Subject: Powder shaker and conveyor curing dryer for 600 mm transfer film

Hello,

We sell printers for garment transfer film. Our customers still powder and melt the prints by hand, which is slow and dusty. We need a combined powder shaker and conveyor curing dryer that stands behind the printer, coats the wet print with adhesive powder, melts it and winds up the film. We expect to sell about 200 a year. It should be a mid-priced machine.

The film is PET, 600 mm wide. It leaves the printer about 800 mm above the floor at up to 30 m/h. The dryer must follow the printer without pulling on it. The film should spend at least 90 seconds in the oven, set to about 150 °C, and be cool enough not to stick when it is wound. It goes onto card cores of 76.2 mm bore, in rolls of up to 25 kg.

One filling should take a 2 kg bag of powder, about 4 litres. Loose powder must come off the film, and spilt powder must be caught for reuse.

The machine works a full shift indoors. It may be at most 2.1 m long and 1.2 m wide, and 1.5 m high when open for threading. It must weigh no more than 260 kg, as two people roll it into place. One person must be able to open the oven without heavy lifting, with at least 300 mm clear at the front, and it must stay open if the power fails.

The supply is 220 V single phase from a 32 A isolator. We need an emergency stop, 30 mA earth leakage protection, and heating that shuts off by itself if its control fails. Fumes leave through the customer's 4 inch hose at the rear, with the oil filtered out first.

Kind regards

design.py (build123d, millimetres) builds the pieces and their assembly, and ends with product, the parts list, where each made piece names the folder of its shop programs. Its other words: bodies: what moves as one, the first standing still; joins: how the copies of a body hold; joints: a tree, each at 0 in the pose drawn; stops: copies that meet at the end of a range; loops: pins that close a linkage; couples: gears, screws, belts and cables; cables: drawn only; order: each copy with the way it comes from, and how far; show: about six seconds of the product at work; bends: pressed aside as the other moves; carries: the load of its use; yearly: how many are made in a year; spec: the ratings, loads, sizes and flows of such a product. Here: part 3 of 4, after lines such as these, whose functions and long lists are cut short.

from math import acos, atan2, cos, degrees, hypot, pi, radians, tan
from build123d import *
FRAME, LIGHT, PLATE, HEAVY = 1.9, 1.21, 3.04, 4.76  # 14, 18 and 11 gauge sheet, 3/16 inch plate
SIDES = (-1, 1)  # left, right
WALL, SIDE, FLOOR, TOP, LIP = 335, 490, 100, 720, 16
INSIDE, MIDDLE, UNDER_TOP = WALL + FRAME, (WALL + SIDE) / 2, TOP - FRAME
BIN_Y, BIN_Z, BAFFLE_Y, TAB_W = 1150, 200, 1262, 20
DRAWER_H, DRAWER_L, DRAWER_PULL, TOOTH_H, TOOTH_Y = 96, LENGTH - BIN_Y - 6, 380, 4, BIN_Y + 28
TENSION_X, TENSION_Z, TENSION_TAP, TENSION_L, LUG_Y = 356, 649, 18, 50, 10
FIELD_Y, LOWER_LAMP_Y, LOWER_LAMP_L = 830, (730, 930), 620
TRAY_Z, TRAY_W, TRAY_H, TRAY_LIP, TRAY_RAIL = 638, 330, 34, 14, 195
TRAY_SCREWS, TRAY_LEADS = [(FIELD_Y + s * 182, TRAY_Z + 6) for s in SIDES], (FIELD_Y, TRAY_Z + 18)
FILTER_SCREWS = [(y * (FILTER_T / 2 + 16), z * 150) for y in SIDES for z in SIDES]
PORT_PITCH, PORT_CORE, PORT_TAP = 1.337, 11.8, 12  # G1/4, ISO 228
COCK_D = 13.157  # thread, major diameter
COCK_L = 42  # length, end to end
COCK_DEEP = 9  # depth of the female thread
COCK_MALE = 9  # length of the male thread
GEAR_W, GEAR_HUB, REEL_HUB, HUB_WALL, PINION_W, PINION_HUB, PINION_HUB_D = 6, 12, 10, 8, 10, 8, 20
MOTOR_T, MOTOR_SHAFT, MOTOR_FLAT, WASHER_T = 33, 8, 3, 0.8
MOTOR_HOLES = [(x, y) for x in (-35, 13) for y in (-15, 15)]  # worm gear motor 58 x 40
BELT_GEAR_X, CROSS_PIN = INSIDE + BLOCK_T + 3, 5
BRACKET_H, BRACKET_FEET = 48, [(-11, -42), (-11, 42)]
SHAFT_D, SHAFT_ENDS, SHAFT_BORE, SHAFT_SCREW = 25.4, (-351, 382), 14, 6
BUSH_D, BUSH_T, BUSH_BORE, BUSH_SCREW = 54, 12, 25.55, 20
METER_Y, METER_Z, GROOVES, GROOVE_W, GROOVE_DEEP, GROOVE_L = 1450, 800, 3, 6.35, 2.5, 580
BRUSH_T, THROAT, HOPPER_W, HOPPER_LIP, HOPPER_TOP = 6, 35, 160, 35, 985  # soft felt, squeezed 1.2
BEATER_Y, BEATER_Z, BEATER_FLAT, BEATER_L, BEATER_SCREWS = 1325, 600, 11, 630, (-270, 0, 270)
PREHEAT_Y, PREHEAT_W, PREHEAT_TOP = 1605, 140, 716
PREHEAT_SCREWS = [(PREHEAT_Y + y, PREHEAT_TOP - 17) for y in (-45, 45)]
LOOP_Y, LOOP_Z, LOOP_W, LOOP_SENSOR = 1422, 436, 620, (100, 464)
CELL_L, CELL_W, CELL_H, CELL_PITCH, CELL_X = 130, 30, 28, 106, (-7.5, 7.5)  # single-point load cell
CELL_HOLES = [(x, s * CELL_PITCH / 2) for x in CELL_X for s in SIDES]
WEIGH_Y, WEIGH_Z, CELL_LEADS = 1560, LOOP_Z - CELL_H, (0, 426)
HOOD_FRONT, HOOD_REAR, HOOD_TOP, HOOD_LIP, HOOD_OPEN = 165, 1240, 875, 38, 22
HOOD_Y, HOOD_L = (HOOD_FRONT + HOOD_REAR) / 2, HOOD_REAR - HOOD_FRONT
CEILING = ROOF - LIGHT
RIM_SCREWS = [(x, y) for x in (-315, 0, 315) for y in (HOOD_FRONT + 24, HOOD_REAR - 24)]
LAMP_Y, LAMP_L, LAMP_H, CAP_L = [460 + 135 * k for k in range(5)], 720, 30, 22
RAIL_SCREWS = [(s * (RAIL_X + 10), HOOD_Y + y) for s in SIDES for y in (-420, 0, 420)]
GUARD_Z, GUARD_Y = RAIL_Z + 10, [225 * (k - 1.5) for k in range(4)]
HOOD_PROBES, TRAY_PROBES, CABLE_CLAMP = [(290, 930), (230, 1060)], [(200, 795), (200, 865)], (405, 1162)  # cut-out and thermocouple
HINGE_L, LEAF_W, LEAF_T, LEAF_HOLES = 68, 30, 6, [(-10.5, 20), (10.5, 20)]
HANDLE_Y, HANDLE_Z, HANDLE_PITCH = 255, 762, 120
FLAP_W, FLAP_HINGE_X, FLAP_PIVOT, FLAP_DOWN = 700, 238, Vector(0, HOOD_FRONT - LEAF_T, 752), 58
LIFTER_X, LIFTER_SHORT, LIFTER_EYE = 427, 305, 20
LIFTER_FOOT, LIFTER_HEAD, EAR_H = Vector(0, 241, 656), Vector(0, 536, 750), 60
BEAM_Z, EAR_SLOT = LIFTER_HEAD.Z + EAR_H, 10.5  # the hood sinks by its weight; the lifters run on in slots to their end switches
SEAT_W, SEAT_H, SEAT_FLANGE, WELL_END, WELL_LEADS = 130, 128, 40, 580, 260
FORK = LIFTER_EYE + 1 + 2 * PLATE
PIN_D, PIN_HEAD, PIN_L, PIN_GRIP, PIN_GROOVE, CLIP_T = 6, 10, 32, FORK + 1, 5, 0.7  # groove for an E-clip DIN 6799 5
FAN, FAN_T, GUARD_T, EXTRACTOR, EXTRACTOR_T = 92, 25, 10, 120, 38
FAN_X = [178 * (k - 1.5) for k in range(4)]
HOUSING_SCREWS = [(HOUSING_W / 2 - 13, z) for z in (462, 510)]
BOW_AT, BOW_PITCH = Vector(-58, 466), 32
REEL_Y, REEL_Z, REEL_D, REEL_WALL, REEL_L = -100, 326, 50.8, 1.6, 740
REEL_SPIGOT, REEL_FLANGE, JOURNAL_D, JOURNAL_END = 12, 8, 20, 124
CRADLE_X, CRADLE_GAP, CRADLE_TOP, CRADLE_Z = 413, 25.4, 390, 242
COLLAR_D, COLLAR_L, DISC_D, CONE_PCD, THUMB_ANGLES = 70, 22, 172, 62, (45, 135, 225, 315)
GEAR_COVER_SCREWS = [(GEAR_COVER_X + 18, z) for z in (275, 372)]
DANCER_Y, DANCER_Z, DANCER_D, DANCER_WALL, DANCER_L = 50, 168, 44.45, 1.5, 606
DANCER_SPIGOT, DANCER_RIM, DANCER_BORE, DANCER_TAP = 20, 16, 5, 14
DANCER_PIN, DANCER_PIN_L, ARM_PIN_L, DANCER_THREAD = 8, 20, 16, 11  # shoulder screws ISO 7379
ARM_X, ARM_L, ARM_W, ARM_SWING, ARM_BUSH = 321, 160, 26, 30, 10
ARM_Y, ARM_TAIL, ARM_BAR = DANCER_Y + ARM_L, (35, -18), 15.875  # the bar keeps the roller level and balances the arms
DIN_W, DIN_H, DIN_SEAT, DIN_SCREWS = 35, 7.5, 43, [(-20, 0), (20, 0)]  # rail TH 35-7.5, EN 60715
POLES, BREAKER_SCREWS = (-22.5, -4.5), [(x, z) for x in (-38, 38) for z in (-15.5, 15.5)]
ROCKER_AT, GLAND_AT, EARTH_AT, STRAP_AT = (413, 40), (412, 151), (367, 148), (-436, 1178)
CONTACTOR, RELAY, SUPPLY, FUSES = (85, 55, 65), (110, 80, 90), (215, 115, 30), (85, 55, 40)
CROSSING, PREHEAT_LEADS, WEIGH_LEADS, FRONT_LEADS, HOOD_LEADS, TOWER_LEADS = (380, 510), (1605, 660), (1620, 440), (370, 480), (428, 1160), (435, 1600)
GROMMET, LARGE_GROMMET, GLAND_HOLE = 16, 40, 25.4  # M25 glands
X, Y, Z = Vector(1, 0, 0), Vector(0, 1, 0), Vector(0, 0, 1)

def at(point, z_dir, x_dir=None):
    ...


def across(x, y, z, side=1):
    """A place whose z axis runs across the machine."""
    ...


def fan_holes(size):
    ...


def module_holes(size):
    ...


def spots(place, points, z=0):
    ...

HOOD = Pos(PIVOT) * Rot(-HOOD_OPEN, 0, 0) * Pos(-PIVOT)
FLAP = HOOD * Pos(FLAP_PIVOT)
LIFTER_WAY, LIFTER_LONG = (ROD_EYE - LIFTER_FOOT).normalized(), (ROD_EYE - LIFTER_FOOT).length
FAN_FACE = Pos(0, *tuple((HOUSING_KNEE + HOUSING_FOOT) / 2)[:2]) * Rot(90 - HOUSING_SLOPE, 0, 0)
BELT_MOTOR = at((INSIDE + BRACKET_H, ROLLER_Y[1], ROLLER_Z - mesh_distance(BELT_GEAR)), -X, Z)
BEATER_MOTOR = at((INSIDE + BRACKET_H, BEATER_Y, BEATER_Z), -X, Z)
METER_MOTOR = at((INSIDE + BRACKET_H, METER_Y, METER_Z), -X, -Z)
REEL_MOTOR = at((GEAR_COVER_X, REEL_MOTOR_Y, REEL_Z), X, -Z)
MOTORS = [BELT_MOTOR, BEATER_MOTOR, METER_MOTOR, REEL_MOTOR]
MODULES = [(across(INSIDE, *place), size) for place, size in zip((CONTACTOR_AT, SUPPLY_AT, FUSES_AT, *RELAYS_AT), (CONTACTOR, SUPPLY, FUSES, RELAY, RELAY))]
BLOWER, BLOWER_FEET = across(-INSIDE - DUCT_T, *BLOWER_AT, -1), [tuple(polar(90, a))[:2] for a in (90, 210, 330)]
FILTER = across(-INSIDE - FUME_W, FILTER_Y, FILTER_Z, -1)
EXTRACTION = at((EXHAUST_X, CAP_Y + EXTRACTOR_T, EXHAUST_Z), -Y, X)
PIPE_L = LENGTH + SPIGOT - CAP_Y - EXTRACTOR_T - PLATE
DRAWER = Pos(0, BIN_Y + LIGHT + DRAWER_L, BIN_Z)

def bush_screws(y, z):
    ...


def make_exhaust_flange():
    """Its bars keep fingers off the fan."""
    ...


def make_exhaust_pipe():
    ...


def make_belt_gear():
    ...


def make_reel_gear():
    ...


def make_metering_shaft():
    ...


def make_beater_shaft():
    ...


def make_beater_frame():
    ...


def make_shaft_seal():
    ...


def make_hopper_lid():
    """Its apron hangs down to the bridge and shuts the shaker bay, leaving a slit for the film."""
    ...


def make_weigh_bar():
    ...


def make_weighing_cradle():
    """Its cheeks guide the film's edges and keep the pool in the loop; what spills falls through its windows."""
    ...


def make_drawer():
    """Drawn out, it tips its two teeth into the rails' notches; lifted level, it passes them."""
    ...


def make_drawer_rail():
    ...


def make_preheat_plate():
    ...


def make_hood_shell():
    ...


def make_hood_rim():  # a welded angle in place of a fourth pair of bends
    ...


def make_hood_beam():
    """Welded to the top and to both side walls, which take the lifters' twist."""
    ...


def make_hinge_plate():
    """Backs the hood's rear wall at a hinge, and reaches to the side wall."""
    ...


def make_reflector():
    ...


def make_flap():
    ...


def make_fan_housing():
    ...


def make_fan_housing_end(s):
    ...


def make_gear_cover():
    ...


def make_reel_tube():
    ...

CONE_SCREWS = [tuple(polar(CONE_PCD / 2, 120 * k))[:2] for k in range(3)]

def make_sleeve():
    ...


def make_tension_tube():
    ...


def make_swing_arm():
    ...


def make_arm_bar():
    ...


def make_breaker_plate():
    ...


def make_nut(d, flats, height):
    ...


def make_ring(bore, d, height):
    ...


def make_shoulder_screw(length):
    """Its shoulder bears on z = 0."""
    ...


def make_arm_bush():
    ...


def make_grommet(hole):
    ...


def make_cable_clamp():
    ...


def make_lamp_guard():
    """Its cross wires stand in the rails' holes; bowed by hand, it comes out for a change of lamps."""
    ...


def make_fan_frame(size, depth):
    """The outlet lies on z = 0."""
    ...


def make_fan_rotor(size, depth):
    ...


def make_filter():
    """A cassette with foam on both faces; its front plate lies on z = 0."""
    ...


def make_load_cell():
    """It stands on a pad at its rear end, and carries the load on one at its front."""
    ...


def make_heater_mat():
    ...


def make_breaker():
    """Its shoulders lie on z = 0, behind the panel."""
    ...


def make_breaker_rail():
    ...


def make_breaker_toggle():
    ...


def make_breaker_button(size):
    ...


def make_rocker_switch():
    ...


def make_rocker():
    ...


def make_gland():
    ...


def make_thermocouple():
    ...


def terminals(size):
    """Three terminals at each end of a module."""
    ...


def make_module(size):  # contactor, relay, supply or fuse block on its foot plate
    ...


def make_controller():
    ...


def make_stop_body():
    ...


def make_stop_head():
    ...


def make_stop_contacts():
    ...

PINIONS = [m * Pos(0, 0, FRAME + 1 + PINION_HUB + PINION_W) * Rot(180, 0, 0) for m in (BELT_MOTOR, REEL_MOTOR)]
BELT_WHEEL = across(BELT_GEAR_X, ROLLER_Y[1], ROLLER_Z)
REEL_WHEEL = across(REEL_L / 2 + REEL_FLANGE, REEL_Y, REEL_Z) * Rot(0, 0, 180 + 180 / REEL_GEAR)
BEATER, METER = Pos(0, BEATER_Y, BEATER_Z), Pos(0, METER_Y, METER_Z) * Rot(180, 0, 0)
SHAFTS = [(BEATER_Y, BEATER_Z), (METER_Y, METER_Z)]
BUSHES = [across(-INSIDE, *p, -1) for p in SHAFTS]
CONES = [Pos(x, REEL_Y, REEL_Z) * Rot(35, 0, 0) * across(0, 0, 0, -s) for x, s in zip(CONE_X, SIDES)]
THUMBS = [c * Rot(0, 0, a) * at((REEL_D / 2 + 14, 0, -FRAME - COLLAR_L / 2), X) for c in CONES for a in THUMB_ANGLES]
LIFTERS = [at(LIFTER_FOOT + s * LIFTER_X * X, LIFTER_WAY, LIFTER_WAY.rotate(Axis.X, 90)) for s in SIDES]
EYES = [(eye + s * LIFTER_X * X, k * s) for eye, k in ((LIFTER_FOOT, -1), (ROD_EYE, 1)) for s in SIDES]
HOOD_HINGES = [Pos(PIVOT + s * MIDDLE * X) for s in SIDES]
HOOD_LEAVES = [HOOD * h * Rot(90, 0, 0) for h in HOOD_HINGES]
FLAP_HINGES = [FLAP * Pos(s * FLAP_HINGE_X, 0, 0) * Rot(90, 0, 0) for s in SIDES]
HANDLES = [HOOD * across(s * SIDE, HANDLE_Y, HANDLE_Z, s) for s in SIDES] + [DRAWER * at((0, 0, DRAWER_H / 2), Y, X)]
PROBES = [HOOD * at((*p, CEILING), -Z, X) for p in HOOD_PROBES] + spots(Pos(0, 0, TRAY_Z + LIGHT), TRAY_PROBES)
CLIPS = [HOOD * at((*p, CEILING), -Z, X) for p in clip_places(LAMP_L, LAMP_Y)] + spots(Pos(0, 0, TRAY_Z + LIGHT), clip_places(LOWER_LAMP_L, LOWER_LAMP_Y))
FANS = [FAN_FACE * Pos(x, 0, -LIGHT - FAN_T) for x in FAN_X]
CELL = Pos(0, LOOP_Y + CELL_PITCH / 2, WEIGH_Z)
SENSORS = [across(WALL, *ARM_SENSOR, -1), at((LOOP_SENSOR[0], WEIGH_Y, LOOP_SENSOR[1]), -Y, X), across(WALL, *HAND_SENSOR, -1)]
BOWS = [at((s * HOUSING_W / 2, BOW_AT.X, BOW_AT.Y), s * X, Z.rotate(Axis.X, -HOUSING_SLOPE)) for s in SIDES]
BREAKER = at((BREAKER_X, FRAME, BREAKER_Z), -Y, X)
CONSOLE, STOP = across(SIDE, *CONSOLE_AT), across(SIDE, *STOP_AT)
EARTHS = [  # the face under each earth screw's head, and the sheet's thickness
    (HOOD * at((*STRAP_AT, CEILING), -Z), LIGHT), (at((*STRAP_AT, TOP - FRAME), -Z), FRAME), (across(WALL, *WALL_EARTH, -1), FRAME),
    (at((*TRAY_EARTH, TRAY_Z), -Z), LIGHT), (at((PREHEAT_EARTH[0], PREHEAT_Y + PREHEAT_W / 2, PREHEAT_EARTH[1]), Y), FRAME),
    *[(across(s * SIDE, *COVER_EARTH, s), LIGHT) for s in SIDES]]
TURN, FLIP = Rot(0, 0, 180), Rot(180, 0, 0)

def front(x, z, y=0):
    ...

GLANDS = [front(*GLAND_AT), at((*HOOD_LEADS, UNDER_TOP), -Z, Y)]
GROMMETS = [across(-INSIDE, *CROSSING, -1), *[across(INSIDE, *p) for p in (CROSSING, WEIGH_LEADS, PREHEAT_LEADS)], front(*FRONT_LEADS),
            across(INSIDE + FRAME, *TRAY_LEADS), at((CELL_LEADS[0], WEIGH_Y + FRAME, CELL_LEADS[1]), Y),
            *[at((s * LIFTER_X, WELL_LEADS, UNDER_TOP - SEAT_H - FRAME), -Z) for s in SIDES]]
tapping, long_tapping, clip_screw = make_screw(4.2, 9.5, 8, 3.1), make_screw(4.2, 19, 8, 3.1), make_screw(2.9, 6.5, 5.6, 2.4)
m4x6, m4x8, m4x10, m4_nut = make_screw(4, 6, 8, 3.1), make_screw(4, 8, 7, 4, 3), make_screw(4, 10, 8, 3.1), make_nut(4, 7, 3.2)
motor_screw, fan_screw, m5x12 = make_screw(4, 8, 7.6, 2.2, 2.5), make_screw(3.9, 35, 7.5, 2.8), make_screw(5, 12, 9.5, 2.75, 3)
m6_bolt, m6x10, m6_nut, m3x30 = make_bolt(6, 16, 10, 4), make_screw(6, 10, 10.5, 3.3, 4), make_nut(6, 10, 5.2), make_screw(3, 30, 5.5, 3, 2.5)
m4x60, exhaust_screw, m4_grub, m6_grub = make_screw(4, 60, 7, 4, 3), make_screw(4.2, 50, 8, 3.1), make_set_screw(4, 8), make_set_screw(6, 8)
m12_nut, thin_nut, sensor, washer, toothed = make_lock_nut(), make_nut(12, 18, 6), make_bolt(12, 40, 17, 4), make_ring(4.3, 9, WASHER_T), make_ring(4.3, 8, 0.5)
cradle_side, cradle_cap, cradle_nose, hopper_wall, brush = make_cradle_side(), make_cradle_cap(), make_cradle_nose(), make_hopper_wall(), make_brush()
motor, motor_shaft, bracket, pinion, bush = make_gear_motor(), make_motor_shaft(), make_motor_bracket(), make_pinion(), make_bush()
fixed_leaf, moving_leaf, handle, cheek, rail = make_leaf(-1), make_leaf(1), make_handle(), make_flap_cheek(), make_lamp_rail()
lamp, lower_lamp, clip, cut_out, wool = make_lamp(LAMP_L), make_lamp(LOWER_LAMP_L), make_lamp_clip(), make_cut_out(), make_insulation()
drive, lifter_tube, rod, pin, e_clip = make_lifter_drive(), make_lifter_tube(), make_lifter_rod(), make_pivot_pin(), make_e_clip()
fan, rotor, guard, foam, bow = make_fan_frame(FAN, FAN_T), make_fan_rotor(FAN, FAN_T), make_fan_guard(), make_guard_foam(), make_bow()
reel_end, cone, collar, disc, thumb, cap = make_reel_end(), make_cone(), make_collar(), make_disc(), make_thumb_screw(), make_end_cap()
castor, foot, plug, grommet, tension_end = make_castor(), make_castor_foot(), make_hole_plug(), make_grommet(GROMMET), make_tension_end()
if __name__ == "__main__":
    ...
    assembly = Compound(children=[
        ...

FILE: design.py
        FILTER * make_filter(),  # Filter-1
        *[p * tapping for p in spots(FILTER, FILTER_SCREWS, 1.5)],  # Filter screw
        EXTRACTION * make_fan_frame(EXTRACTOR, EXTRACTOR_T),  # Extractor fan-1

        EXTRACTION * make_fan_rotor(EXTRACTOR, EXTRACTOR_T),  # Extractor rotor-1
        EXTRACTION * make_exhaust_flange(),  # Exhaust flange-1
        EXTRACTION * Pos(0, 0, -PLATE - PIPE_L / 2) * Rot(0, 90, 0) * make_exhaust_pipe(),  # Exhaust pipe-1
        *[p * FLIP * exhaust_screw for p in spots(EXTRACTION, fan_holes(EXTRACTOR), -PLATE)],  # Exhaust screw

        *[m * motor for m in (BELT_MOTOR, METER_MOTOR)],  # Gear motor
        *[m * motor_shaft for m in (BELT_MOTOR, METER_MOTOR)],  # Motor shaft
        REEL_MOTOR * motor,  # Reel motor-1
        REEL_MOTOR * motor_shaft,  # Reel motor shaft-1
        BEATER_MOTOR * motor,  # Beater motor-1
        BEATER_MOTOR * motor_shaft,  # Beater motor shaft-1
        *[p * washer for m in MOTORS for p in spots(m, MOTOR_HOLES, FRAME)],  # Motor washer
        *[p * motor_screw for m in MOTORS for p in spots(m, MOTOR_HOLES, FRAME + WASHER_T)],  # Motor screw
        *[m * bracket for m in MOTORS[:3]],  # Motor bracket
        *[p * FLIP * tapping for m in MOTORS[:3] for p in spots(m, BRACKET_FEET, BRACKET_H - FRAME)],  # Bracket screw
        *[p * pinion for p in PINIONS],  # Pinion
        *[p * at((MOTOR_FLAT + 8, 0, PINION_W + PINION_HUB / 2), X) * m4_grub for p in PINIONS],  # Small set screw
        *[p * Pos(SHAFT_ENDS[1] - SHAFT_SCREW, 0, MOTOR_FLAT + 8) * m4_grub for p in (BEATER, METER)],  # Small set screw
        BELT_WHEEL * make_belt_gear(),  # Belt gear-1
        REEL_WHEEL * make_reel_gear(),  # Reel gear-1
        BELT_WHEEL * at((-15, 0, GEAR_W + GEAR_HUB / 2), X) * make_ring(3, CROSS_PIN, 30),  # Spring pin-1
        REEL_WHEEL * at((JOURNAL_D / 2 + 8, 0, GEAR_W + REEL_HUB / 2), X) * m6_grub,  # Set screw-1

        *[Pos(0, METER_Y, METER_Z) * turn * hopper_wall for turn in (TURN, Pos())],  # Hopper wall
        *[Pos(0, METER_Y + s * (THROAT - BRUSH_T) / 2, METER_Z) * brush for s in SIDES],  # Brush
        at((0, METER_Y, HOPPER_TOP + LIGHT), -Z, X) * make_hopper_lid(),  # Hopper lid-1
        METER * make_metering_shaft(),  # Metering shaft-1
        BEATER * make_beater_shaft(),  # Beater shaft-1
        BEATER * Pos(0, 0, BEATER_FLAT) * make_beater_frame(),  # Beater frame-1
        *[BEATER * Pos(x, 0, BEATER_FLAT + PLATE) * m5x12 for x in BEATER_SCREWS],  # Beater screw
        *[b * bush for b in BUSHES],  # Bush
        *[p * long_tapping for b in BUSHES for p in spots(b, bush_screws(0, 0), BUSH_T)],  # Bush screw
        *[across(s * WALL, *p, -s) * make_shaft_seal() for s in SIDES for p in SHAFTS],  # Shaft seal
        Location() * make_weigh_bar(),  # Weigh bar-1
        CELL * make_load_cell(),  # Load cell-1
        Pos(0, LOOP_Y, LOOP_Z) * make_weighing_cradle(),  # Weighing cradle-1
        *[p * FLIP * m6x10 for p in spots(CELL, CELL_HOLES[1::2], -FRAME)],  # Cell screw
        *[p * m6x10 for p in spots(CELL, CELL_HOLES[::2], CELL_H + FRAME)],  # Cell screw
        DRAWER * make_drawer(),  # Drawer-1
        *[at((s * WALL, 0, BIN_Z + DRAWER_H + TOOTH_H + 1 + PLATE / 2), s * Z, s * X) * make_drawer_rail() for s in SIDES],  # Drawer rail
        Location() * make_preheat_plate(),  # Preheat plate-1
        Pos(0, PREHEAT_Y, PREHEAT_TOP - FRAME) * make_heater_mat(),  # Heater mat-1
        *[across(s * INSIDE, *p, s) * tapping for s in SIDES for p in PREHEAT_SCREWS],  # Preheat screw

        HOOD * make_hood_shell(),  # Hood shell-1
        *[HOOD * Pos(0, HOOD_Y, 0) * turn * make_hood_rim() for turn in (TURN, Pos())],  # Hood rim
        HOOD * Pos(0, LIFTER_HEAD.Y, BEAM_Z) * make_hood_beam(),  # Hood beam-1
        *[h * Pos(0, 0, LEAF_T + LIGHT) * make_hinge_plate() for h in HOOD_LEAVES],  # Hinge plate
        *[HOOD * Pos(0, LIFTER_HEAD.Y + y, HOOD_TOP - LIGHT) * wool for y in (-188, 190, 478)],  # Insulation
        HOOD * make_reflector(),  # Reflector-1
        *[HOOD * at((*p, TOP), -Z) * tapping for p in RIM_SCREWS],  # Rim screw
        *[HOOD * across(0, y, CEILING - LAMP_H) * lamp for y in LAMP_Y],  # Infrared lamp
        *[across(0, y, TRAY_Z + LIGHT + LAMP_H) * lower_lamp for y in LOWER_LAMP_Y],  # Lower lamp
        *[c * clip for c in CLIPS],  # Clip
        *[c * Pos(0, 0, 0.6) * clip_screw for c in CLIPS],  # Clip screw
        *[HOOD * Pos(0, HOOD_Y, 0) * turn * rail for turn in (TURN, Pos())],  # Side rail
        HOOD * Pos(0, HOOD_Y, GUARD_Z) * make_lamp_guard(),  # Wire guard-1
        *[HOOD * at((*p, CEILING - LIGHT), -Z) * clip_screw for p in RAIL_SCREWS],  # Rail screw
        HOOD * at((*CABLE_CLAMP, CEILING), -Z, X) * make_cable_clamp(),  # Cable clamp-1
        HOOD * at((*CABLE_CLAMP, CEILING - LIGHT), -Z) * clip_screw,  # Clamp screw-1
        *[p * cut_out for p in PROBES[::2]],  # Cut-out
        *[p * make_thermocouple() for p in PROBES[1::2]],  # Thermocouple
        *[p * Pos(0, 0, -LIGHT) * FLIP * m4_nut for p in PROBES[:2]],  # Roof nut
        *[p * Pos(0, 0, -LIGHT) * FLIP * m4_nut for p in PROBES[2:]],  # Tray nut
        *[h * handle for h in HANDLES],  # Handle
        *[h * Pos(s * HANDLE_PITCH / 2, 0, -LIGHT) * FLIP * m6x10 for h in HANDLES for s in SIDES],  # Handle screw
        *[h * fixed_leaf for h in HOOD_HINGES],  # Hood hinge base
        *[h * moving_leaf for h in HOOD_LEAVES],  # Hood hinge leaf
        *[h * fixed_leaf for h in FLAP_HINGES],  # Flap hinge base
        *[h * moving_leaf for h in FLAP_HINGES],  # Flap hinge leaf
        *[p * FLIP * m4x8 for h in HOOD_HINGES for p in spots(h, LEAF_HOLES, -LEAF_T - FRAME)],  # Hood base screw
        *[p * m4x10 for h in HOOD_LEAVES for p in spots(h, LEAF_HOLES, LEAF_T + LIGHT + PLATE)],  # Hood leaf screw
        *[p * FLIP * m4x6 for h in FLAP_HINGES for p in spots(h, LEAF_HOLES, -LEAF_T - LIGHT)],  # Hinge screw
        *[p * m4x6 for h in FLAP_HINGES for p in spots(h, LEAF_HOLES, LEAF_T + LIGHT)],  # Hinge screw
        FLAP * make_flap(),  # Flap-1
        *[FLAP * Pos(s * (FLAP_W - LIGHT) / 2, 0, 0) * cheek for s in SIDES],  # Flap cheek
        *[p * drive for p in LIFTERS],  # Lifter drive
        *[p * lifter_tube for p in LIFTERS],  # Lifter tube
        *[p * Pos(0, 0, LIFTER_LONG) * rod for p in LIFTERS],  # Lifter rod
        *[at(eye - s * FORK / 2 * X, -s * X, Z) * pin for eye, s in EYES],  # Pivot pin
        *[at(eye + s * (PIN_GRIP - FORK / 2 + 0.05) * X, s * X, Z) * e_clip for eye, s in EYES],  # E-clip

        Location() * make_fan_housing(),  # Fan housing-1
        Location() * make_fan_housing_end(-1),  # Left housing end-1
        Location() * make_fan_housing_end(1),  # Right housing end-1
        *[at((s * x, FRAME, z), Y) * tapping for s in SIDES for x, z in HOUSING_SCREWS],  # Housing screw
        *[f * fan for f in FANS],  # Fan
        *[f * rotor for f in FANS],  # Fan rotor
        *[FAN_FACE * Pos(x, 0, 0) * guard for x in FAN_X],  # Fan guard
        *[FAN_FACE * Pos(x, 0, 0) * foam for x in FAN_X],  # Guard foam
        *[p * FLIP * fan_screw for f in FANS for p in spots(f, fan_holes(FAN))],  # Fan screw
        *[b * bow for b in BOWS],  # Bow
        *[b * Pos(s * BOW_PITCH / 2, 0, -LIGHT) * FLIP * m4x6 for b in BOWS for s in SIDES],  # Bow screw

        Pos(0, REEL_Y, REEL_Z) * make_reel_tube(),  # Reel tube-1
        *[across(s * REEL_L / 2, REEL_Y, REEL_Z, s) * reel_end for s in SIDES],  # Reel end

        across(CRADLE_X, REEL_Y, REEL_Z) * make_sleeve(),  # Sleeve-1
        *[across(s * (REEL_L / 2 + JOURNAL_END + 3), REEL_Y, REEL_Z, s) * cap for s in SIDES],  # End cap
        *[c * cone for c in CONES],  # Cone
        *[c * disc for c in CONES],  # Disc
        *[c * Pos(0, 0, -FRAME) * collar for c in CONES],  # Collar
        *[p * FLIP * m3x30 for c in CONES for p in spots(c, CONE_SCREWS, -FRAME - COLLAR_L)],  # Collar screw
        *[p * thumb for p in THUMBS],  # Thumb screw
        Location() * make_gear_cover(),  # Gear cover-1
        *[at((x, FRAME, z), Y) * tapping for x, z in GEAR_COVER_SCREWS],  # Gear cover screw
        Pos(0, DANCER_Y, DANCER_Z) * make_tension_tube(),  # Tension tube-1
        *[across(s * DANCER_L / 2, DANCER_Y, DANCER_Z, s) * tension_end for s in SIDES],  # Tension end
        *[across(s * (DANCER_L / 2 + DANCER_RIM), DANCER_Y, DANCER_Z, s) * make_shoulder_screw(DANCER_PIN_L) for s in SIDES],  # Tension pin
        *[across(s * (ARM_X + HEAVY / 2), ARM_Y, DANCER_Z) * make_swing_arm() for s in SIDES],  # Swing arm
        Pos(0, ARM_Y, DANCER_Z) * Pos(0, *ARM_TAIL) * make_arm_bar(),  # Arm bar-1
        *[across(s * ARM_X, y, DANCER_Z, s) * make_arm_bush() for s in SIDES for y in (DANCER_Y, ARM_Y)],  # Arm bush
        *[across(s * WALL, ARM_Y, DANCER_Z, -s) * make_shoulder_screw(ARM_PIN_L) for s in SIDES],  # Arm pin
        *[across(s * INSIDE, ARM_Y, DANCER_Z, s) * m6_nut for s in SIDES],  # Arm nut

        BREAKER * make_breaker(),  # Breaker-1
        BREAKER * make_breaker_toggle(),  # Breaker toggle-1
        BREAKER * Pos(15, -15, 7) * make_breaker_button(10),  # Breaker test button-1
        BREAKER * Pos(14, 11, 7) * make_breaker_button(6),  # Breaker flag-1
        BREAKER * Pos(0, 0, -DIN_SEAT) * make_breaker_rail(),  # Breaker rail-1
        BREAKER * Pos(0, 0, -DIN_SEAT - DIN_H) * make_breaker_plate(),  # Breaker plate-1
        *[p * m4x6 for p in spots(BREAKER, DIN_SCREWS, 1 - DIN_SEAT - DIN_H)],  # Plate screw
        *[p * m4x60 for p in spots(BREAKER, BREAKER_SCREWS, FRAME)],  # Breaker screw
        Pos(*ROCKER_AT, TOP) * make_rocker_switch(),  # Rocker switch-1
        Pos(*ROCKER_AT, TOP) * make_rocker(),  # Rocker-1
        GLANDS[0] * make_gland(),  # Cable gland-1
        GLANDS[0] * Pos(0, 0, -FRAME) * FLIP * make_nut(25, 32, 6),  # Gland nut-1
        GLANDS[1] * make_gland(),  # Oven gland-1
        GLANDS[1] * Pos(0, 0, -FRAME) * FLIP * make_nut(25, 30, 4),  # Oven gland nut-1
        front(*EARTH_AT, FRAME) * FLIP * m6_bolt,  # Earth stud-1
        front(*EARTH_AT) * make_ring(6.4, 11, 0.7),  # Lock washer-1
        front(*EARTH_AT, -0.7) * m6_nut,  # Stud nut-1
        *[p * m4x10 for p, t in EARTHS],  # Earth screw
        *[p * Pos(0, 0, -t) * FLIP * toothed for p, t in EARTHS],  # Earth washer
        *[p * Pos(0, 0, -t - 0.5) * FLIP * m4_nut for p, t in EARTHS],  # Earth nut
        MODULES[0][0] * make_module(CONTACTOR),  # Contactor-1
        MODULES[1][0] * make_module(SUPPLY),  # Power supply-1
        MODULES[2][0] * make_module(FUSES),  # Fuse block-1
        *[place * make_module(size) for place, size in MODULES[3:]],  # Solid state relay
        *[p * tapping for place, size in MODULES for p in spots(place, module_holes(size), 3)],  # Module screw
        CONSOLE * make_controller(),  # Controller-1
        STOP * make_stop_body(),  # Stop button-1
        STOP * make_stop_head(),  # Stop head-1
        STOP * Pos(0, 0, -LIGHT) * FLIP * make_ring(22, 29, 6),  # Stop nut-1
        STOP * make_stop_contacts(),  # Stop contacts-1
        *[p * sensor for p in SENSORS],  # Sensor
        *[p * Pos(0, 0, -FRAME) * FLIP * thin_nut for p in SENSORS],  # Sensor nut
        *[p * grommet for p in GROMMETS],  # Grommet
        Pos(*TOWER_LEADS, TOP) * make_grommet(LARGE_GROMMET),  # Large grommet-1
    ])


def n(name, first=1, last=None):
    """Names of copies: n("Ear", 1, 4) is Ear-1 to Ear-4."""
    return [f"{name}-{k}" for k in range(first, (last or first) + 1)]


def nth(name, k, count):
    """The k-th set of so many copies."""
    return n(name, count * (k - 1) + 1, count * k)


def made(material, finish, *names):
    return {name: {"folder": name.lower().replace(" ", "_").replace("-", "_"), "material": material, "finish": finish} for name in names}


def standard(size, *names, **more):
    return {name: {"bought": size, **more} for name in names}


def unit(what, *parts, **more):
    """A bought unit; each of its parts is (name, material, finish, grams)."""
    return {name: {"bought": what, "material": material, "finish": finish, "grams": grams, **more} for name, material, finish, grams in parts}


def thread(d, pitch, start, end, male=False):
    return {"male": male, "d": d, "pitch": pitch, "from": list(start), "to": list(end)}


def tapped(d, pitch, points, z0, z1):
    return [thread(d, pitch, (*p, z0), (*p, z1)) for p in points]


def stud(d, pitch, z0, z1):
    return [thread(d, pitch, (0, 0, z0), (0, 0, z1), male=True)]


WHITE, BLACK, STEEL = "white paint", "black plastic", "stainless steel"
PIECES = {
    **made("steel DC01", WHITE, "Left cabinet", "Right cabinet", "Left tower", "Right tower", "Cover", "Tower cover", "Console cover",
           "Exit panel", "Oven floor", "Bridge", "Powder bin", "Rear panel", "Castor pad", "Lifter seat", "Ear", "Tension lug",
           "Cradle side", "Cradle cap", "Cradle nose", "Gear cover", "Hopper wall", "Hopper lid", "Drawer", "Hood shell", "Hood rim",
           "Hood beam", "Flap", "Flap cheek", "Fan housing", "Left housing end", "Right housing end", "Front post", "Hinge plate", "Filter frame",
           "Hood ear", "Left well", "Right well", "Bed rail", "Suction duct", "Fume duct", "Filter cap", "Weigh bar", "Drawer rail"),
    **made("steel DC01", "zinc steel", "Motor bracket", "Breaker plate", "Take-up guide", "Swing arm"),
    **made("steel DC01", "dark grey paint", "Disc"),
    **made("mild steel S235", "zinc steel", "Roller tube", "Roller end", "Arm bar"),
    **made("steel C45", "blackened steel", "Belt gear", "Reel gear", "Pinion"),
    **made("stainless steel 304", STEEL, "Bed", "Lamp tray", "Tray front", "Reflector", "Side rail", "Reel tube", "Reel end",
           "Suction box", "Exhaust flange", "Exhaust pipe"),
    **made("stainless steel 303", STEEL, "Sleeve"),
    **made("aluminium 6061-T6", "aluminium", "Bearing block", "Take-up block", "Metering shaft", "Beater shaft", "Cone", "Collar", "Tension tube"),
    **made("aluminium 5052-H32", "aluminium", "Beater frame", "Preheat plate", "Weighing cradle"),
    **made("acetal (POM)", "white plastic", "Left saddle", "Right saddle", "Bush"),
    **made("aluminium 6061-T6", "#2f7fc4 paint", "Tension end"),
    **made("felt", "grey felt", "Brush", "Shaft seal"),
    **made("silicone", "black rubber", "Slot seal"),
    **made("mild steel S235", WHITE, "Drain pipe"),
    **standard("TAPPING 4.2x9.5", "Cover screw", "Tray screw", "Bracket screw", "Preheat screw", "Rim screw",
               "Housing screw", "Gear cover screw", "Module screw", "Blower screw", "Filter screw"),
    **standard("TAPPING 4.2x50", "Exhaust screw"),
    **standard("TAPPING 4.2x19", "Saddle screw", "Bush screw"),
    **standard("TAPPING 2.9x6.5", "Clip screw", "Rail screw", "Clamp screw"),
    **standard("TAPPING 3.9x35", "Fan screw"),
    **standard("ISO7045 M4x6", "Hinge screw", "Bow screw", "Plate screw"),
    **standard("ISO4762 M4x8", "Hood base screw"),
    **standard("ISO7045 M4x10", "Hood leaf screw", "Earth screw"),
    **standard("ISO4762 M4x60", "Breaker screw"),
    **standard("ISO7380 M4x8", "Motor screw"),
    **standard("ISO7089 M4", "Motor washer"),
    **standard("ISO7380 M5x12", "Beater screw"),
    **standard("ISO7380 M6x10", "Handle screw", "Cell screw"),
    **standard("ISO4762 M3x30", "Collar screw"),
    **standard("ISO4017 M6x16", "Block bolt"),
    **standard("ISO4017 M6x16", "Earth stud", finish="brass"),
    **standard("ISO4026 M4x8", "Small set screw"),
    **standard("ISO4026 M6x8", "Set screw"),
    **standard("ISO4032 M4", "Roof nut", "Tray nut", "Earth nut"),
    **standard("ISO4032 M6", "Guide nut", "Arm nut"),
    **standard("ISO4032 M6", "Stud nut", finish="brass"),
    **standard("ISO7040 M12", "Castor nut"),
    **standard("ISO4035 M12x1", "Sensor nut"),
    **standard("DIN6799 5", "E-clip"),
    **unit("self-aligning ball bearing 2202-2RS, 15 x 35 x 14", ("Inner ring", "bearing steel", "steel", 20), ("Outer ring", "bearing steel", "steel", 38)),
    **unit("socket head screw M6 x 50, threaded to the head, nylon locking patch", ("Tension screw", "steel 8.8", "zinc steel", 11),
           threads=stud(6, 1, 0, -TENSION_L)),
    **unit("shoulder screw ISO 7379, 8 x 16, M6", ("Arm pin", "hardened steel", "blackened steel", 13), threads=stud(6, 1, 0, -DANCER_THREAD)),
    **unit("flanged plain bush 8 x 10 x 5.5, flange 15", ("Arm bush", "POM", "grey plastic", 0.3)),
    **unit("shoulder screw ISO 7379, 8 x 20, M6", ("Tension pin", "hardened steel", "blackened steel", 15), threads=stud(6, 1, 0, -DANCER_THREAD)),
    **unit("spring pin ISO 8752 5 x 30", ("Spring pin", "spring steel", "blackened steel", 3)),
    **unit("knurled thumb screw M6 x 14", ("Thumb screw", "steel", "zinc steel", 11), threads=stud(6, 1, 0, -14)),
    **unit("levelling castor, wheel 50, stem M12, 250 kg", ("Castor", "aluminium", "#d8d0bc paint", 650), ("Castor foot", "rubber", "black rubber", 90)),
    **unit("PTFE-coated glass mesh conveyor belt 636 x 2545, 260 C, edged and seamed", ("Belt", "glass fabric", "#96603a plastic", 820),
           ("Belt edge", "aramid fabric", "#e6c66e plastic", 40), ("Belt seam", "aramid fabric", "#c9955a plastic", 20)),
    **unit("carbon infrared lamp 220 V 900 W, 720 long", ("Infrared lamp", "quartz glass", "#ff9a2e plastic", 110)),
    **unit("carbon infrared lamp 220 V 400 W, 620 long", ("Lower lamp", "quartz glass", "#ff9a2e plastic", 95)),
    **unit("spring clip for an 18 mm ceramic cap", ("Clip", "stainless spring steel", STEEL, 6), flexible=True),
    **unit("cushioned cable clamp 16 mm, P-clip", ("Cable clamp", STEEL, STEEL, 9)),
    **unit("toothed lock washer DIN 6797 M6", ("Lock washer", "spring steel", "zinc steel", 0.4)),
    **unit("toothed lock washer DIN 6797 M4", ("Earth washer", "spring steel", "zinc steel", 0.1)),
    **unit("clevis pin 6 x 32, grooved for an E-clip", ("Pivot pin", "steel", "zinc steel", 8)),
    **unit("welded stainless wire mesh, cut to 764 x 690", ("Wire guard", STEEL, STEEL, 280)),
    **unit("foil-faced mineral wool slab 900 x 286 x 25", ("Insulation", "mineral wool felt", "#c8b878 felt", 520)),
    **unit("silicone heater mat 220 V 300 W with 60 C thermostat and thermal fuse", ("Heater mat", "silicone", "#c8502a rubber", 150)),
    **unit("ceramic bimetal thermal cut-out 200 C, opens when hot, reset by hand, M4 stud", ("Cut-out", "ceramic", "white ceramic", 8), threads=stud(4, 0.7, 0, -6)),
    **unit("thermocouple type K, M4 stud", ("Thermocouple", STEEL, STEEL, 10), threads=stud(4, 0.7, 0, -6)),
    **unit("die-cast hinge 68 x 60, tapped M4", ("Hood hinge base", "zinc", "black paint", 80), ("Hood hinge leaf", "zinc", "black paint", 80)),
    **unit("torque hinge 68 x 60, 2.5 N m, tapped M4", ("Flap hinge base", "zinc", "black paint", 80), ("Flap hinge leaf", "zinc", "black paint", 80)),
    **unit("bridge handle, M6 at 120", ("Handle", "PA6-GF30", BLACK, 60), threads=tapped(6, 1, [(s * HANDLE_PITCH / 2, 0) for s in SIDES], 0, 12)),
    **unit("bow handle, M4 at 32", ("Bow", "steel", "chrome", 30), threads=tapped(4, 0.7, [(s * BOW_PITCH / 2, 0) for s in SIDES], 0, 7)),
    **unit("self-locking linear actuator with a square tube and end switches, 24 V 36 W, 1500 N, stroke 200", ("Lifter drive", "zinc and steel", "black paint", 480),
           ("Lifter tube", "aluminium", "aluminium", 340), ("Lifter rod", STEEL, "chrome", 400)),
    **unit("self-locking worm gear motor, 24 V 15 W, 10 rpm, 3.5 N m", ("Gear motor", "zinc and steel", "black paint", 350), ("Motor shaft", "steel", "steel", 19)),
    **unit("self-locking worm gear motor, 24 V 15 W, 30 rpm, 1.8 N m", ("Reel motor", "zinc and steel", "black paint", 350), ("Reel motor shaft", "steel", "steel", 19)),
    **unit("self-locking worm gear motor, 24 V 15 W, 200 rpm, 0.35 N m", ("Beater motor", "zinc and steel", "black paint", 350), ("Beater motor shaft", "steel", "steel", 19)),
    **unit("axial fan 92 x 92 x 25, 24 V 3 W, 87 m3/h", ("Fan", "PBT-GF30", BLACK, 50), ("Fan rotor", "PBT-GF30", BLACK, 35)),
    **unit("high-pressure axial fan 120 x 120 x 38, 24 V 60 W, 420 m3/h, 640 Pa, 70 C", ("Extractor fan", "aluminium", "black paint", 300),
           ("Extractor rotor", "PBT-GF30", BLACK, 130)),
    **unit("brushless centrifugal vacuum blower, 24 V 80 W, 120 m3/h, 2.5 kPa, 80 C", ("Blower", "aluminium", "grey paint", 1400)),
    **unit("filter guard for a 92 mm fan", ("Fan guard", "ABS", "#2a2a2c plastic", 28), ("Guard foam", "foam", "black foam", 2)),
    **unit("oil mist and carbon filter cassette 140 x 420 x 100, 150 C", ("Filter", "aluminium", "grey paint", 2200)),
    **unit("mini ball valve G1/4, male to female, T handle, 15 bar", ("Drain cock", "brass", "nickel", 62), ("Cock handle", "aluminium", "red paint", 7)),
    **unit("vinyl end cap for 20 mm rod", ("End cap", "rubber", "black rubber", 5)),
    **unit("hole plug 20 mm, domed head 24, panel 0.8 to 3.2", ("Hole plug", "PA6", "white plastic", 1)),
    **unit("silicone cable grommet, hole 16, panel 2", ("Grommet", "silicone", "black rubber", 1)),
    **unit("silicone cable grommet, hole 40, panel 2", ("Large grommet", "silicone", "black rubber", 5)),
    **unit("cable gland M25 x 1.5, cable 9 to 17 mm, nylon", ("Cable gland", "PA6", BLACK, 18), threads=stud(25, 1.5, 0, -10)),
    **unit("locknut M25 x 1.5, nylon", ("Gland nut", "PA6", BLACK, 3), threads=tapped(25, 1.5, [(0, 0)], 0, 6)),
    **unit("cable gland M25 x 1.5, brass, silicone insert for six wires, 200 C", ("Oven gland", "brass", "nickel", 70), threads=stud(25, 1.5, 0, -10)),
    **unit("locknut M25 x 1.5, brass", ("Oven gland nut", "brass", "nickel", 9), threads=tapped(25, 1.5, [(0, 0)], 0, 4)),
    **unit("mounting rail TH 35-7.5, EN 60715, slotted, 63 long", ("Breaker rail", "steel", "zinc steel", 21)),
    **unit("emergency stop switch 22 mm, head 40, latching, twist to release, 2 NC 24 V 16 A", ("Stop button", "zinc", "chrome", 40),
           ("Stop head", "PA6", "#d01818 plastic", 15), ("Stop nut", "PA6", BLACK, 2), ("Stop contacts", "PA6 V0", "dark grey plastic", 30)),
    **unit("single-point load cell 3 kg, 130 x 30, four wires", ("Load cell", "aluminium", "aluminium", 200),
           threads=tapped(6, 1, CELL_HOLES[1::2], 0, 20) + tapped(6, 1, CELL_HOLES[::2], CELL_H, CELL_H - 20)),
    **unit("two-pole leakage circuit breaker switch 230 V 32 A 30 mA, for DIN rail", ("Breaker", "PA6 V0", "#e8e8e4 plastic", 300),
           ("Breaker toggle", "PA6 V0", "#1668d0 plastic", 4), ("Breaker test button", "PA6 V0", "#f5a028 plastic", 0.3), ("Breaker flag", "PA6 V0", "#1668d0 plastic", 0.1)),
    **unit("reversing rocker switch 21 x 24, 2-pole, 6 A, centre off, momentary", ("Rocker switch", "PA6", BLACK, 6), ("Rocker", "PA6", BLACK, 1)),
    **unit("two-pole contactor 40 A, coil 24 V", ("Contactor", "PA6 V0", "dark grey plastic", 350)),
    **unit("solid state relay 40 A, 24 to 380 V AC, on a heat sink of 1.5 K/W", ("Solid state relay", "aluminium", "black paint", 550)),
    **unit("three-way fuse block 250 V with fuses 5 x 20: T3.15 A, T2 A, T5 A", ("Fuse block", "PA6 V0", "dark grey plastic", 70)),
    **unit("enclosed power supply 24 V 350 W, 14.6 A, 215 x 115 x 30", ("Power supply", "aluminium", "aluminium", 650)),
    **unit("7 inch touch-screen PLC controller 24 V, with two thermostat inputs, load cell input and current-limited motor outputs",
           ("Controller", "ABS V0", "dark grey plastic", 700)),
    **unit("photoelectric sensor M12, 24 V, diffuse, three wires", ("Sensor", "brass", "nickel", 30), threads=stud(12, 1, 0, -40)),
}
PIECES["Slot seal"]["flexible"] = True
PIECES["Castor"]["threads"] = stud(12, 1.75, 0, 20)
PIECES["Drain cock"]["threads"] = [thread(COCK_D, PORT_PITCH, (-COCK_L / 2, 0, 0), (COCK_MALE - COCK_L / 2, 0, 0), male=True),  # sealed with PTFE tape
                                   thread(COCK_D, PORT_PITCH, (COCK_L / 2, 0, 0), (COCK_L / 2 - COCK_DEEP, 0, 0))]
PIECES["Stop button"]["threads"], PIECES["Stop nut"]["threads"] = stud(22, 1.5, -0.5, -13), tapped(22, 1.5, [(0, 0)], 0, 6)
for name in ("Gear motor", "Reel motor", "Beater motor"):
    PIECES[name]["threads"] = tapped(4, 0.7, MOTOR_HOLES, 0, -6)
for name in ("Hood hinge", "Flap hinge"):
    PIECES[f"{name} base"]["threads"] = tapped(4, 0.7, LEAF_HOLES, -LEAF_T, 0)
    PIECES[f"{name} leaf"]["threads"] = tapped(4, 0.7, LEAF_HOLES, LEAF_T, 0)


# Wiring. A stop on a moving body is (body, point). Ring terminals, ties and sleeving are left off
def tip(place, x, y, z, out=Z, body="frame"):
    """A terminal, and a point just off it."""
    return [(body, (place * Pos(Vector(x, y, z) + k * out)).position) for k in (0, 9)]


def through(point, way):
    return [Vector(point) + k * way for k in (-14, 14)]


def in_hood(*points):
    return [("hood", (HOOD * Pos(p)).position) for p in points]


def cable(finish, d, stops):
    stops = [(p[0], p[1]) if isinstance(p, tuple) and isinstance(p[0], str) else ("frame", Vector(p)) for p in stops]
    for k in range(len(stops) - 1, 0, -1):  # long runs are tied straight
        (body, a), (other, b) = stops[k - 1:k + 1]
        if body == other and d < 10 and (b - a).length > 150:
            stops[k:k] = [(body, a + 40 * (b - a).normalized()), (body, b - 40 * (b - a).normalized())]
    steps = [(b - a) / (b - a).length ** 2 for (_, a), (_, b) in zip(stops, stops[1:])]
    ways = [(a + b).normalized() for a, b in zip(steps[:1] + steps, steps + steps[-1:])]
    return {"d": d, "finish": finish, "through": [[body, list(p), list(way)] for (body, p), way in zip(stops, ways)]}


def wire(finish, start, end, *via, d=4.5):
    """4 mm2 for the breaker's 32 A; thinner wires lie behind a fuse or the supply's own limit."""
    return cable(f"{finish} silicone", d, [*start, *via, *end[::-1]])


def pair(starts, ends, *via):
    return [wire(finish, a, b, *via, d=1.8) for finish, a, b in zip(("red", "black"), starts, ends)]


def row(place, x, y, z, apart, count=2, out=Z, body="frame"):
    return [tip(place, x, y + (k - (count - 1) / 2) * apart, z, out, body) for k in range(count)]


def control(ends, *via, d=1.8):
    """Wires from the controller's next free terminals."""
    return [wire(finish, next(PINS), end, *via, d=d) for finish, end in zip(("red", "black", "yellow", "white"), ends)]


PINS = (tip(CONSOLE, 7 * (k - 11.5), y, -42, -Z) for y in (-55, 55) for k in range(24))
CONTACTS, SUPPLY_PINS, FUSE_PINS, UPPER_RELAY, LOWER_RELAY = [
    [[*tip(place, *p, size[2]), (place * Pos(*p, 112)).position] for p in terminals(size)] for place, size in MODULES]
EARTH_HEADS = [tip(place, 0, 0, 3.1, Z, body) for (place, t), body in zip(EARTHS, ("hood", "frame"))]
EARTH_TIPS = [tip(place, 0, 0, -10, -Z) for place, t in EARTHS]
MAINS_IN, MAINS_OUT = [[tip(BREAKER, x, s * 42.5, -24, s * Y) for x in POLES] for s in (1, -1)]
CORD_END, STUD = [Vector(GLAND_AT[0], y, GLAND_AT[1]) for y in (40, 55)], tip(front(*EARTH_AT), 0, 0, -FRAME - 4, -Z)
LAMP_ENDS = {s: [tip(HOOD, s * LAMP_L / 2, y, CEILING - LAMP_H, s * X, "hood") for y in LAMP_Y] for s in SIDES}

LOWER_ENDS = {s: [tip(Pos(), s * LOWER_LAMP_L / 2, y, TRAY_Z + LIGHT + LAMP_H, s * X) for y in LOWER_LAMP_Y] for s in SIDES}
HOOD_CUT_OUT, TRAY_CUT_OUT = row(PROBES[0], 0, 0, 22, 10, body="hood"), row(PROBES[2], 0, 0, 22, 10)
MAT_LEADS, DC = row(Pos(0, PREHEAT_Y, PREHEAT_TOP - FRAME), 295, 0, -1.5, 20, out=-Z), SUPPLY_PINS[3:5]
MOTOR_TAGS, FAN_LEADS = [row(m, -100, 0, -MOTOR_T / 2, 20, out=-X) for m in MOTORS], [row(f, 0, 0, 0, 8, out=-Z) for f in FANS]
ROCKER_TABS = [row(Pos(*ROCKER_AT, TOP), s * 5.5, 0, -20, 12, out=-Z) for s in SIDES]
HEAT_STOP, MOTOR_STOP = [row(STOP, 5 * s, 0, -47, 26, out=-Z) for s in SIDES]
SENSOR_LEADS = [row(p, 0, 0, -40, 3, 3, -Z) for p in SENSORS]
LIFTER_LEADS = [row(p, -38, 0, 14, 8, out=-Z, body=f"{side} lifter") for p, side in zip(LIFTERS, ("left", "right"))]
DOWN_TOWER = [(440, 1560, 790), *through((*TOWER_LEADS, TOP), -Z), (435, 1590, 600), (435, 1540, 560)]
TO_HOOD = [(445, 1140, 580), (*HOOD_LEADS, TOP - 60), *through((*HOOD_LEADS, TOP), Z), *in_hood((430, 1174, 775), (415, 1176, CEILING - 10), (390, 1176, CEILING - 10), (372, 1180, 790))]
TO_CUT_OUT = in_hood((300, 1170, 790), (290, 1130, 790), (290, 1000, 790), (290, 975, 790))
TO_TRAY = [(452, 785, 500), (452, 790, 250), (452, 860, 250), (452, 850, 600), *through((INSIDE, *TRAY_LEADS), -X)]  # slack to draw the tray
TO_MAT, TO_LOOP = through((WALL, *PREHEAT_LEADS), -X), [(400, 1600, 450), *through((WALL, *WEIGH_LEADS), -X), (150, 1625, 445)]
TO_WELLS = [through((s * LIFTER_X, WELL_LEADS, UNDER_TOP - SEAT_H), Z) for s in SIDES]
TO_ROCKER = [(460, 200, 530), (455, 110, 560), (450, 90, 670)]
TO_LEFT = through((WALL, *CROSSING), -X) + through((-WALL, *CROSSING), -X)
TO_FRONT, TRUNK = [(400, 120, 480), *through((FRONT_LEADS[0], 3, FRONT_LEADS[1]), -Y)], (450, 800, 530)
MAINS_RUN = (472, 800, 590)  # apart from the 24 V trunk; where both go to the hood or the tray together, the mains wires are sleeved
CABLES = [
    # The cord is wired to a fixed 32 A isolator
    cable("black rubber", 13, [(560, -330, 6.5), (480, -170, 50), (430, -75, 138), (GLAND_AT[0], -32, GLAND_AT[1]), CORD_END[0]]),
    *[wire(finish, CORD_END, end, (430, 90, 400), (430, 70, 635)) for finish, end in zip(("brown", "blue"), MAINS_IN)],
    wire("green", CORD_END, STUD),
    wire("green", STUD, EARTH_TIPS[2], (420, 120, 260), (420, 1000, 300)),
    wire("green", EARTH_TIPS[2], SUPPLY_PINS[2], (452, 1040, 390), d=3),
    wire("green", EARTH_TIPS[2], EARTH_TIPS[3], (452, 1040, 390), *TO_TRAY[2:], (300, 845, 668), d=3),
    wire("green", EARTH_TIPS[2], EARTH_TIPS[4], (450, 1150, 400), (472, 1540, 620), *TO_MAT, (312, 1630, 690), d=3),
    wire("green", EARTH_TIPS[2], EARTH_TIPS[6], (420, 1110, 180)),
    wire("green", EARTH_HEADS[1], EARTH_TIPS[5], (-440, 1230, 640), (-476, 1345, 545), (-470, 1345, 300)),
    wire("green", EARTH_TIPS[1], EARTH_HEADS[0], (-425, 1168, 760)),
    *[wire(finish, MAINS_OUT[k], CONTACTS[k], (440, 120, 440), (455, 440, 440)) for k, finish in enumerate(("brown", "blue"))],
    wire("brown", CONTACTS[0], FUSE_PINS[0]),
    wire("brown", FUSE_PINS[3], SUPPLY_PINS[0], d=3),
    wire("blue", CONTACTS[1], SUPPLY_PINS[1], (462, 660, 460), d=3),
    wire("brown", CONTACTS[3], FUSE_PINS[1]),
    wire("brown", FUSE_PINS[1], FUSE_PINS[2]),
    wire("brown", FUSE_PINS[5], LOWER_RELAY[0], d=3),
    wire("brown", CONTACTS[3], UPPER_RELAY[0]),
    wire("white", UPPER_RELAY[3], LAMP_ENDS[1][-1], MAINS_RUN, *TO_HOOD, *in_hood((369, 1150, 785))),
    wire("white", CONTACTS[4], LAMP_ENDS[-1][-1], MAINS_RUN, *TO_HOOD, *in_hood((-345, 1180, 795), (-369, 1150, 785))),
    *[wire("white", a, b, *[(a[1][0], a[1][1] + k * (b[1][1] - a[1][1])) for k in (0.1, 0.9)])
      for ends in (*LAMP_ENDS.values(), *LOWER_ENDS.values()) for a, b in zip(ends, ends[1:])],
    wire("white", LOWER_RELAY[3], LOWER_ENDS[1][0], *TO_TRAY[1:], d=3),
    wire("white", CONTACTS[4], LOWER_ENDS[-1][0], *TO_TRAY, (-280, FIELD_Y, 650), (-310, 810, 655), (-320, 760, 668), d=3),
    *[wire("white", a, b, MAINS_RUN, (472, 1540, 620), *TO_MAT, d=3) for a, b in zip((FUSE_PINS[4], CONTACTS[4]), MAT_LEADS)],
    # The controller feeds the contactor's coil through the emergency stop and both cut-outs; the stop also cuts its motor outputs' supply.
    *control(HEAT_STOP[:1], (430, 1580, 860)),
    wire("white", HEAT_STOP[1], HOOD_CUT_OUT[0], *DOWN_TOWER, *TO_HOOD, *TO_CUT_OUT, d=1.8),
    wire("white", TRAY_CUT_OUT[0], HOOD_CUT_OUT[1], (260, 815, 668), *TO_TRAY[::-1], *TO_HOOD, *TO_CUT_OUT, d=1.8),
    wire("white", CONTACTS[2], TRAY_CUT_OUT[1], *TO_TRAY, (260, 815, 668), d=1.8),
    wire("black", CONTACTS[5], DC[1], TRUNK, d=1.8),
    wire("red", MOTOR_STOP[0], DC[0], *DOWN_TOWER, (450, 1100, 500), d=3),
    *control(MOTOR_STOP[1:], (425, 1580, 880), d=3),
    *control(DC, *DOWN_TOWER, (450, 1100, 500), d=3),
    # Each zone of lamps has its own relay and thermocouple.
    *[w for relay in (UPPER_RELAY, LOWER_RELAY) for w in control([relay[5], relay[2]], *DOWN_TOWER, TRUNK)],
    *control(row(PROBES[1], 4, 0, 8, 3, body="hood"), *DOWN_TOWER, *TO_HOOD),
    *control(row(PROBES[3], 4, 0, 8, 3), *DOWN_TOWER, TRUNK, *TO_TRAY[1:], (260, 845, 665)),
    *control(MOTOR_TAGS[0], *DOWN_TOWER, (440, 1240, 470)),
    *control(MOTOR_TAGS[1], *DOWN_TOWER, (440, 1350, 470)),
    *control(MOTOR_TAGS[2], (435, 1490, 900)),
    *control(MOTOR_TAGS[3], *DOWN_TOWER, TRUNK, *TO_FRONT),
    *control(SENSOR_LEADS[0], *DOWN_TOWER, TRUNK, (440, 100, 300)),
    *control(SENSOR_LEADS[1], *DOWN_TOWER, *TO_LOOP),
    *control(SENSOR_LEADS[2]),
    *control(row(CELL * at((0, CELL_L / 2, CELL_LEADS[1] - WEIGH_Z), Y, Z), 0, 0, 0, 2, 4), *DOWN_TOWER, *TO_LOOP, (20, 1600, 428), (0, WEIGH_Y + 14, CELL_LEADS[1])),
    *control(row(BLOWER, 0, 0, 100, 10), *DOWN_TOWER, TRUNK, (440, 400, 510), *TO_LEFT, (-440, 440, 505), (-472, 860, 475)),
    *control(row(EXTRACTION * at((40, -EXTRACTOR / 2, 10), -Y), 0, 0, 0, 3), *DOWN_TOWER, TRUNK, (440, 400, 510), *TO_LEFT,
             (-420, 440, 470), (-400, 940, 135), (-400, 1030, 126), (-400, 1270, 126), (-370, 1310, 190)),
    *pair(DC, FAN_LEADS[-1], TRUNK, *TO_FRONT),
    *[w for a, b in zip(FAN_LEADS, FAN_LEADS[1:]) for w in pair(a, b)],
    # While the rocker is held the controller runs the lifters; if either draws more than the hood's weight asks, it backs both off.
    *pair(DC, ROCKER_TABS[0], TRUNK, *TO_ROCKER),
    *control(ROCKER_TABS[1], *DOWN_TOWER, TRUNK, *TO_ROCKER),
    *control(LIFTER_LEADS[1], *DOWN_TOWER, TRUNK, (440, 300, 535), *TO_WELLS[1]),
    *control(LIFTER_LEADS[0], *DOWN_TOWER, TRUNK, (440, 400, 510), *TO_LEFT, (-420, 290, 535), *TO_WELLS[0]),
]

BODIES = {
    "frame": n("Left cabinet"),
    "hood": n("Hood shell") + n("Hood rim", 1, 2) + n("Hood beam") + n("Hood ear", 1, 4) + n("Insulation", 1, 3) + n("Reflector") + n("Rim screw", 1, 6)
    + n("Infrared lamp", 1, 5) + n("Clip", 1, 10) + n("Clip screw", 1, 10) + n("Side rail", 1, 2) + n("Wire guard") + n("Rail screw", 1, 6)
    + n("Cut-out") + n("Thermocouple") + n("Roof nut", 1, 2) + n("Earth screw") + n("Earth washer") + n("Earth nut") + n("Handle", 1, 2)
    + n("Handle screw", 1, 4) + n("Hood hinge leaf", 1, 2) + n("Hood leaf screw", 1, 4) + n("Flap hinge base", 1, 2) + n("Hinge screw", 1, 4)
    + n("Hinge plate", 1, 2) + n("Pivot pin", 3, 4) + n("E-clip", 3, 4) + n("Cable clamp") + n("Clamp screw"),
    "flap": n("Flap") + n("Flap cheek", 1, 2) + n("Flap hinge leaf", 1, 2) + n("Hinge screw", 5, 8),
    "left lifter": ["Lifter drive-1", "Lifter tube-1"], "left rod": ["Lifter rod-1"],
    "right lifter": ["Lifter drive-2", "Lifter tube-2"], "right rod": ["Lifter rod-2"],
    "exit roller": n("Roller tube") + n("Roller end", 1, 2) + n("Inner ring", 1, 2),
    "drive roller": n("Roller tube", 2) + n("Roller end", 3, 4) + n("Inner ring", 3, 4) + ["Belt gear-1", "Spring pin-1"],
    "belt drive": ["Motor shaft-1", "Pinion-1", "Small set screw-1"],
    "reel drive": ["Reel motor shaft-1", "Pinion-2", "Small set screw-2"],
    "beater": ["Beater shaft-1", "Beater motor shaft-1", "Beater frame-1", "Small set screw-3"] + n("Beater screw", 1, 3),
    "metering": ["Metering shaft-1", "Motor shaft-2", "Small set screw-4"],
    "reel": ["Reel tube-1", "Sleeve-1", "Reel gear-1", "Set screw-1"] + n("Reel end", 1, 2) + n("End cap", 1, 2),
    **{f"{side} cone": n("Cone", k) + n("Disc", k) + n("Collar", k) + nth("Collar screw", k, 3) + nth("Thumb screw", k, 4)
       for k, side in enumerate(("left", "right"), 1)},
    "tension arm": n("Swing arm", 1, 2) + n("Arm bar") + n("Arm bush", 1, 4),
    "tension roller": n("Tension tube") + n("Tension end", 1, 2) + n("Tension pin", 1, 2),
    **{f"fan {k}": n("Fan rotor", k) for k in (1, 2, 3, 4)},
    "extractor": n("Extractor rotor"), "rocker": n("Rocker"), "breaker": n("Breaker toggle"), "emergency stop": n("Stop head"),
    "drawer": ["Drawer-1", "Handle-3"] + n("Handle screw", 5, 6), "drain": n("Cock handle"),
}


def join(kind, these, those):
    """Joins the copies in turn; a single copy on the right takes all those on the left."""
    return [[a, b, kind] for a, b in zip(these, those * len(these))]


CABINETS, TOWERS = ["Left cabinet-1", "Right cabinet-1"], ["Left tower-1", "Right tower-1"]
WELLS = ["Left well-1", "Right well-1"]
CROSS_MEMBERS = ["Exit panel-1", "Oven floor-1", "Bridge-1", "Rear panel-1", "Weigh bar-1", "Suction box-1", *n("Bed rail", 1, 3), "Powder bin-1"]
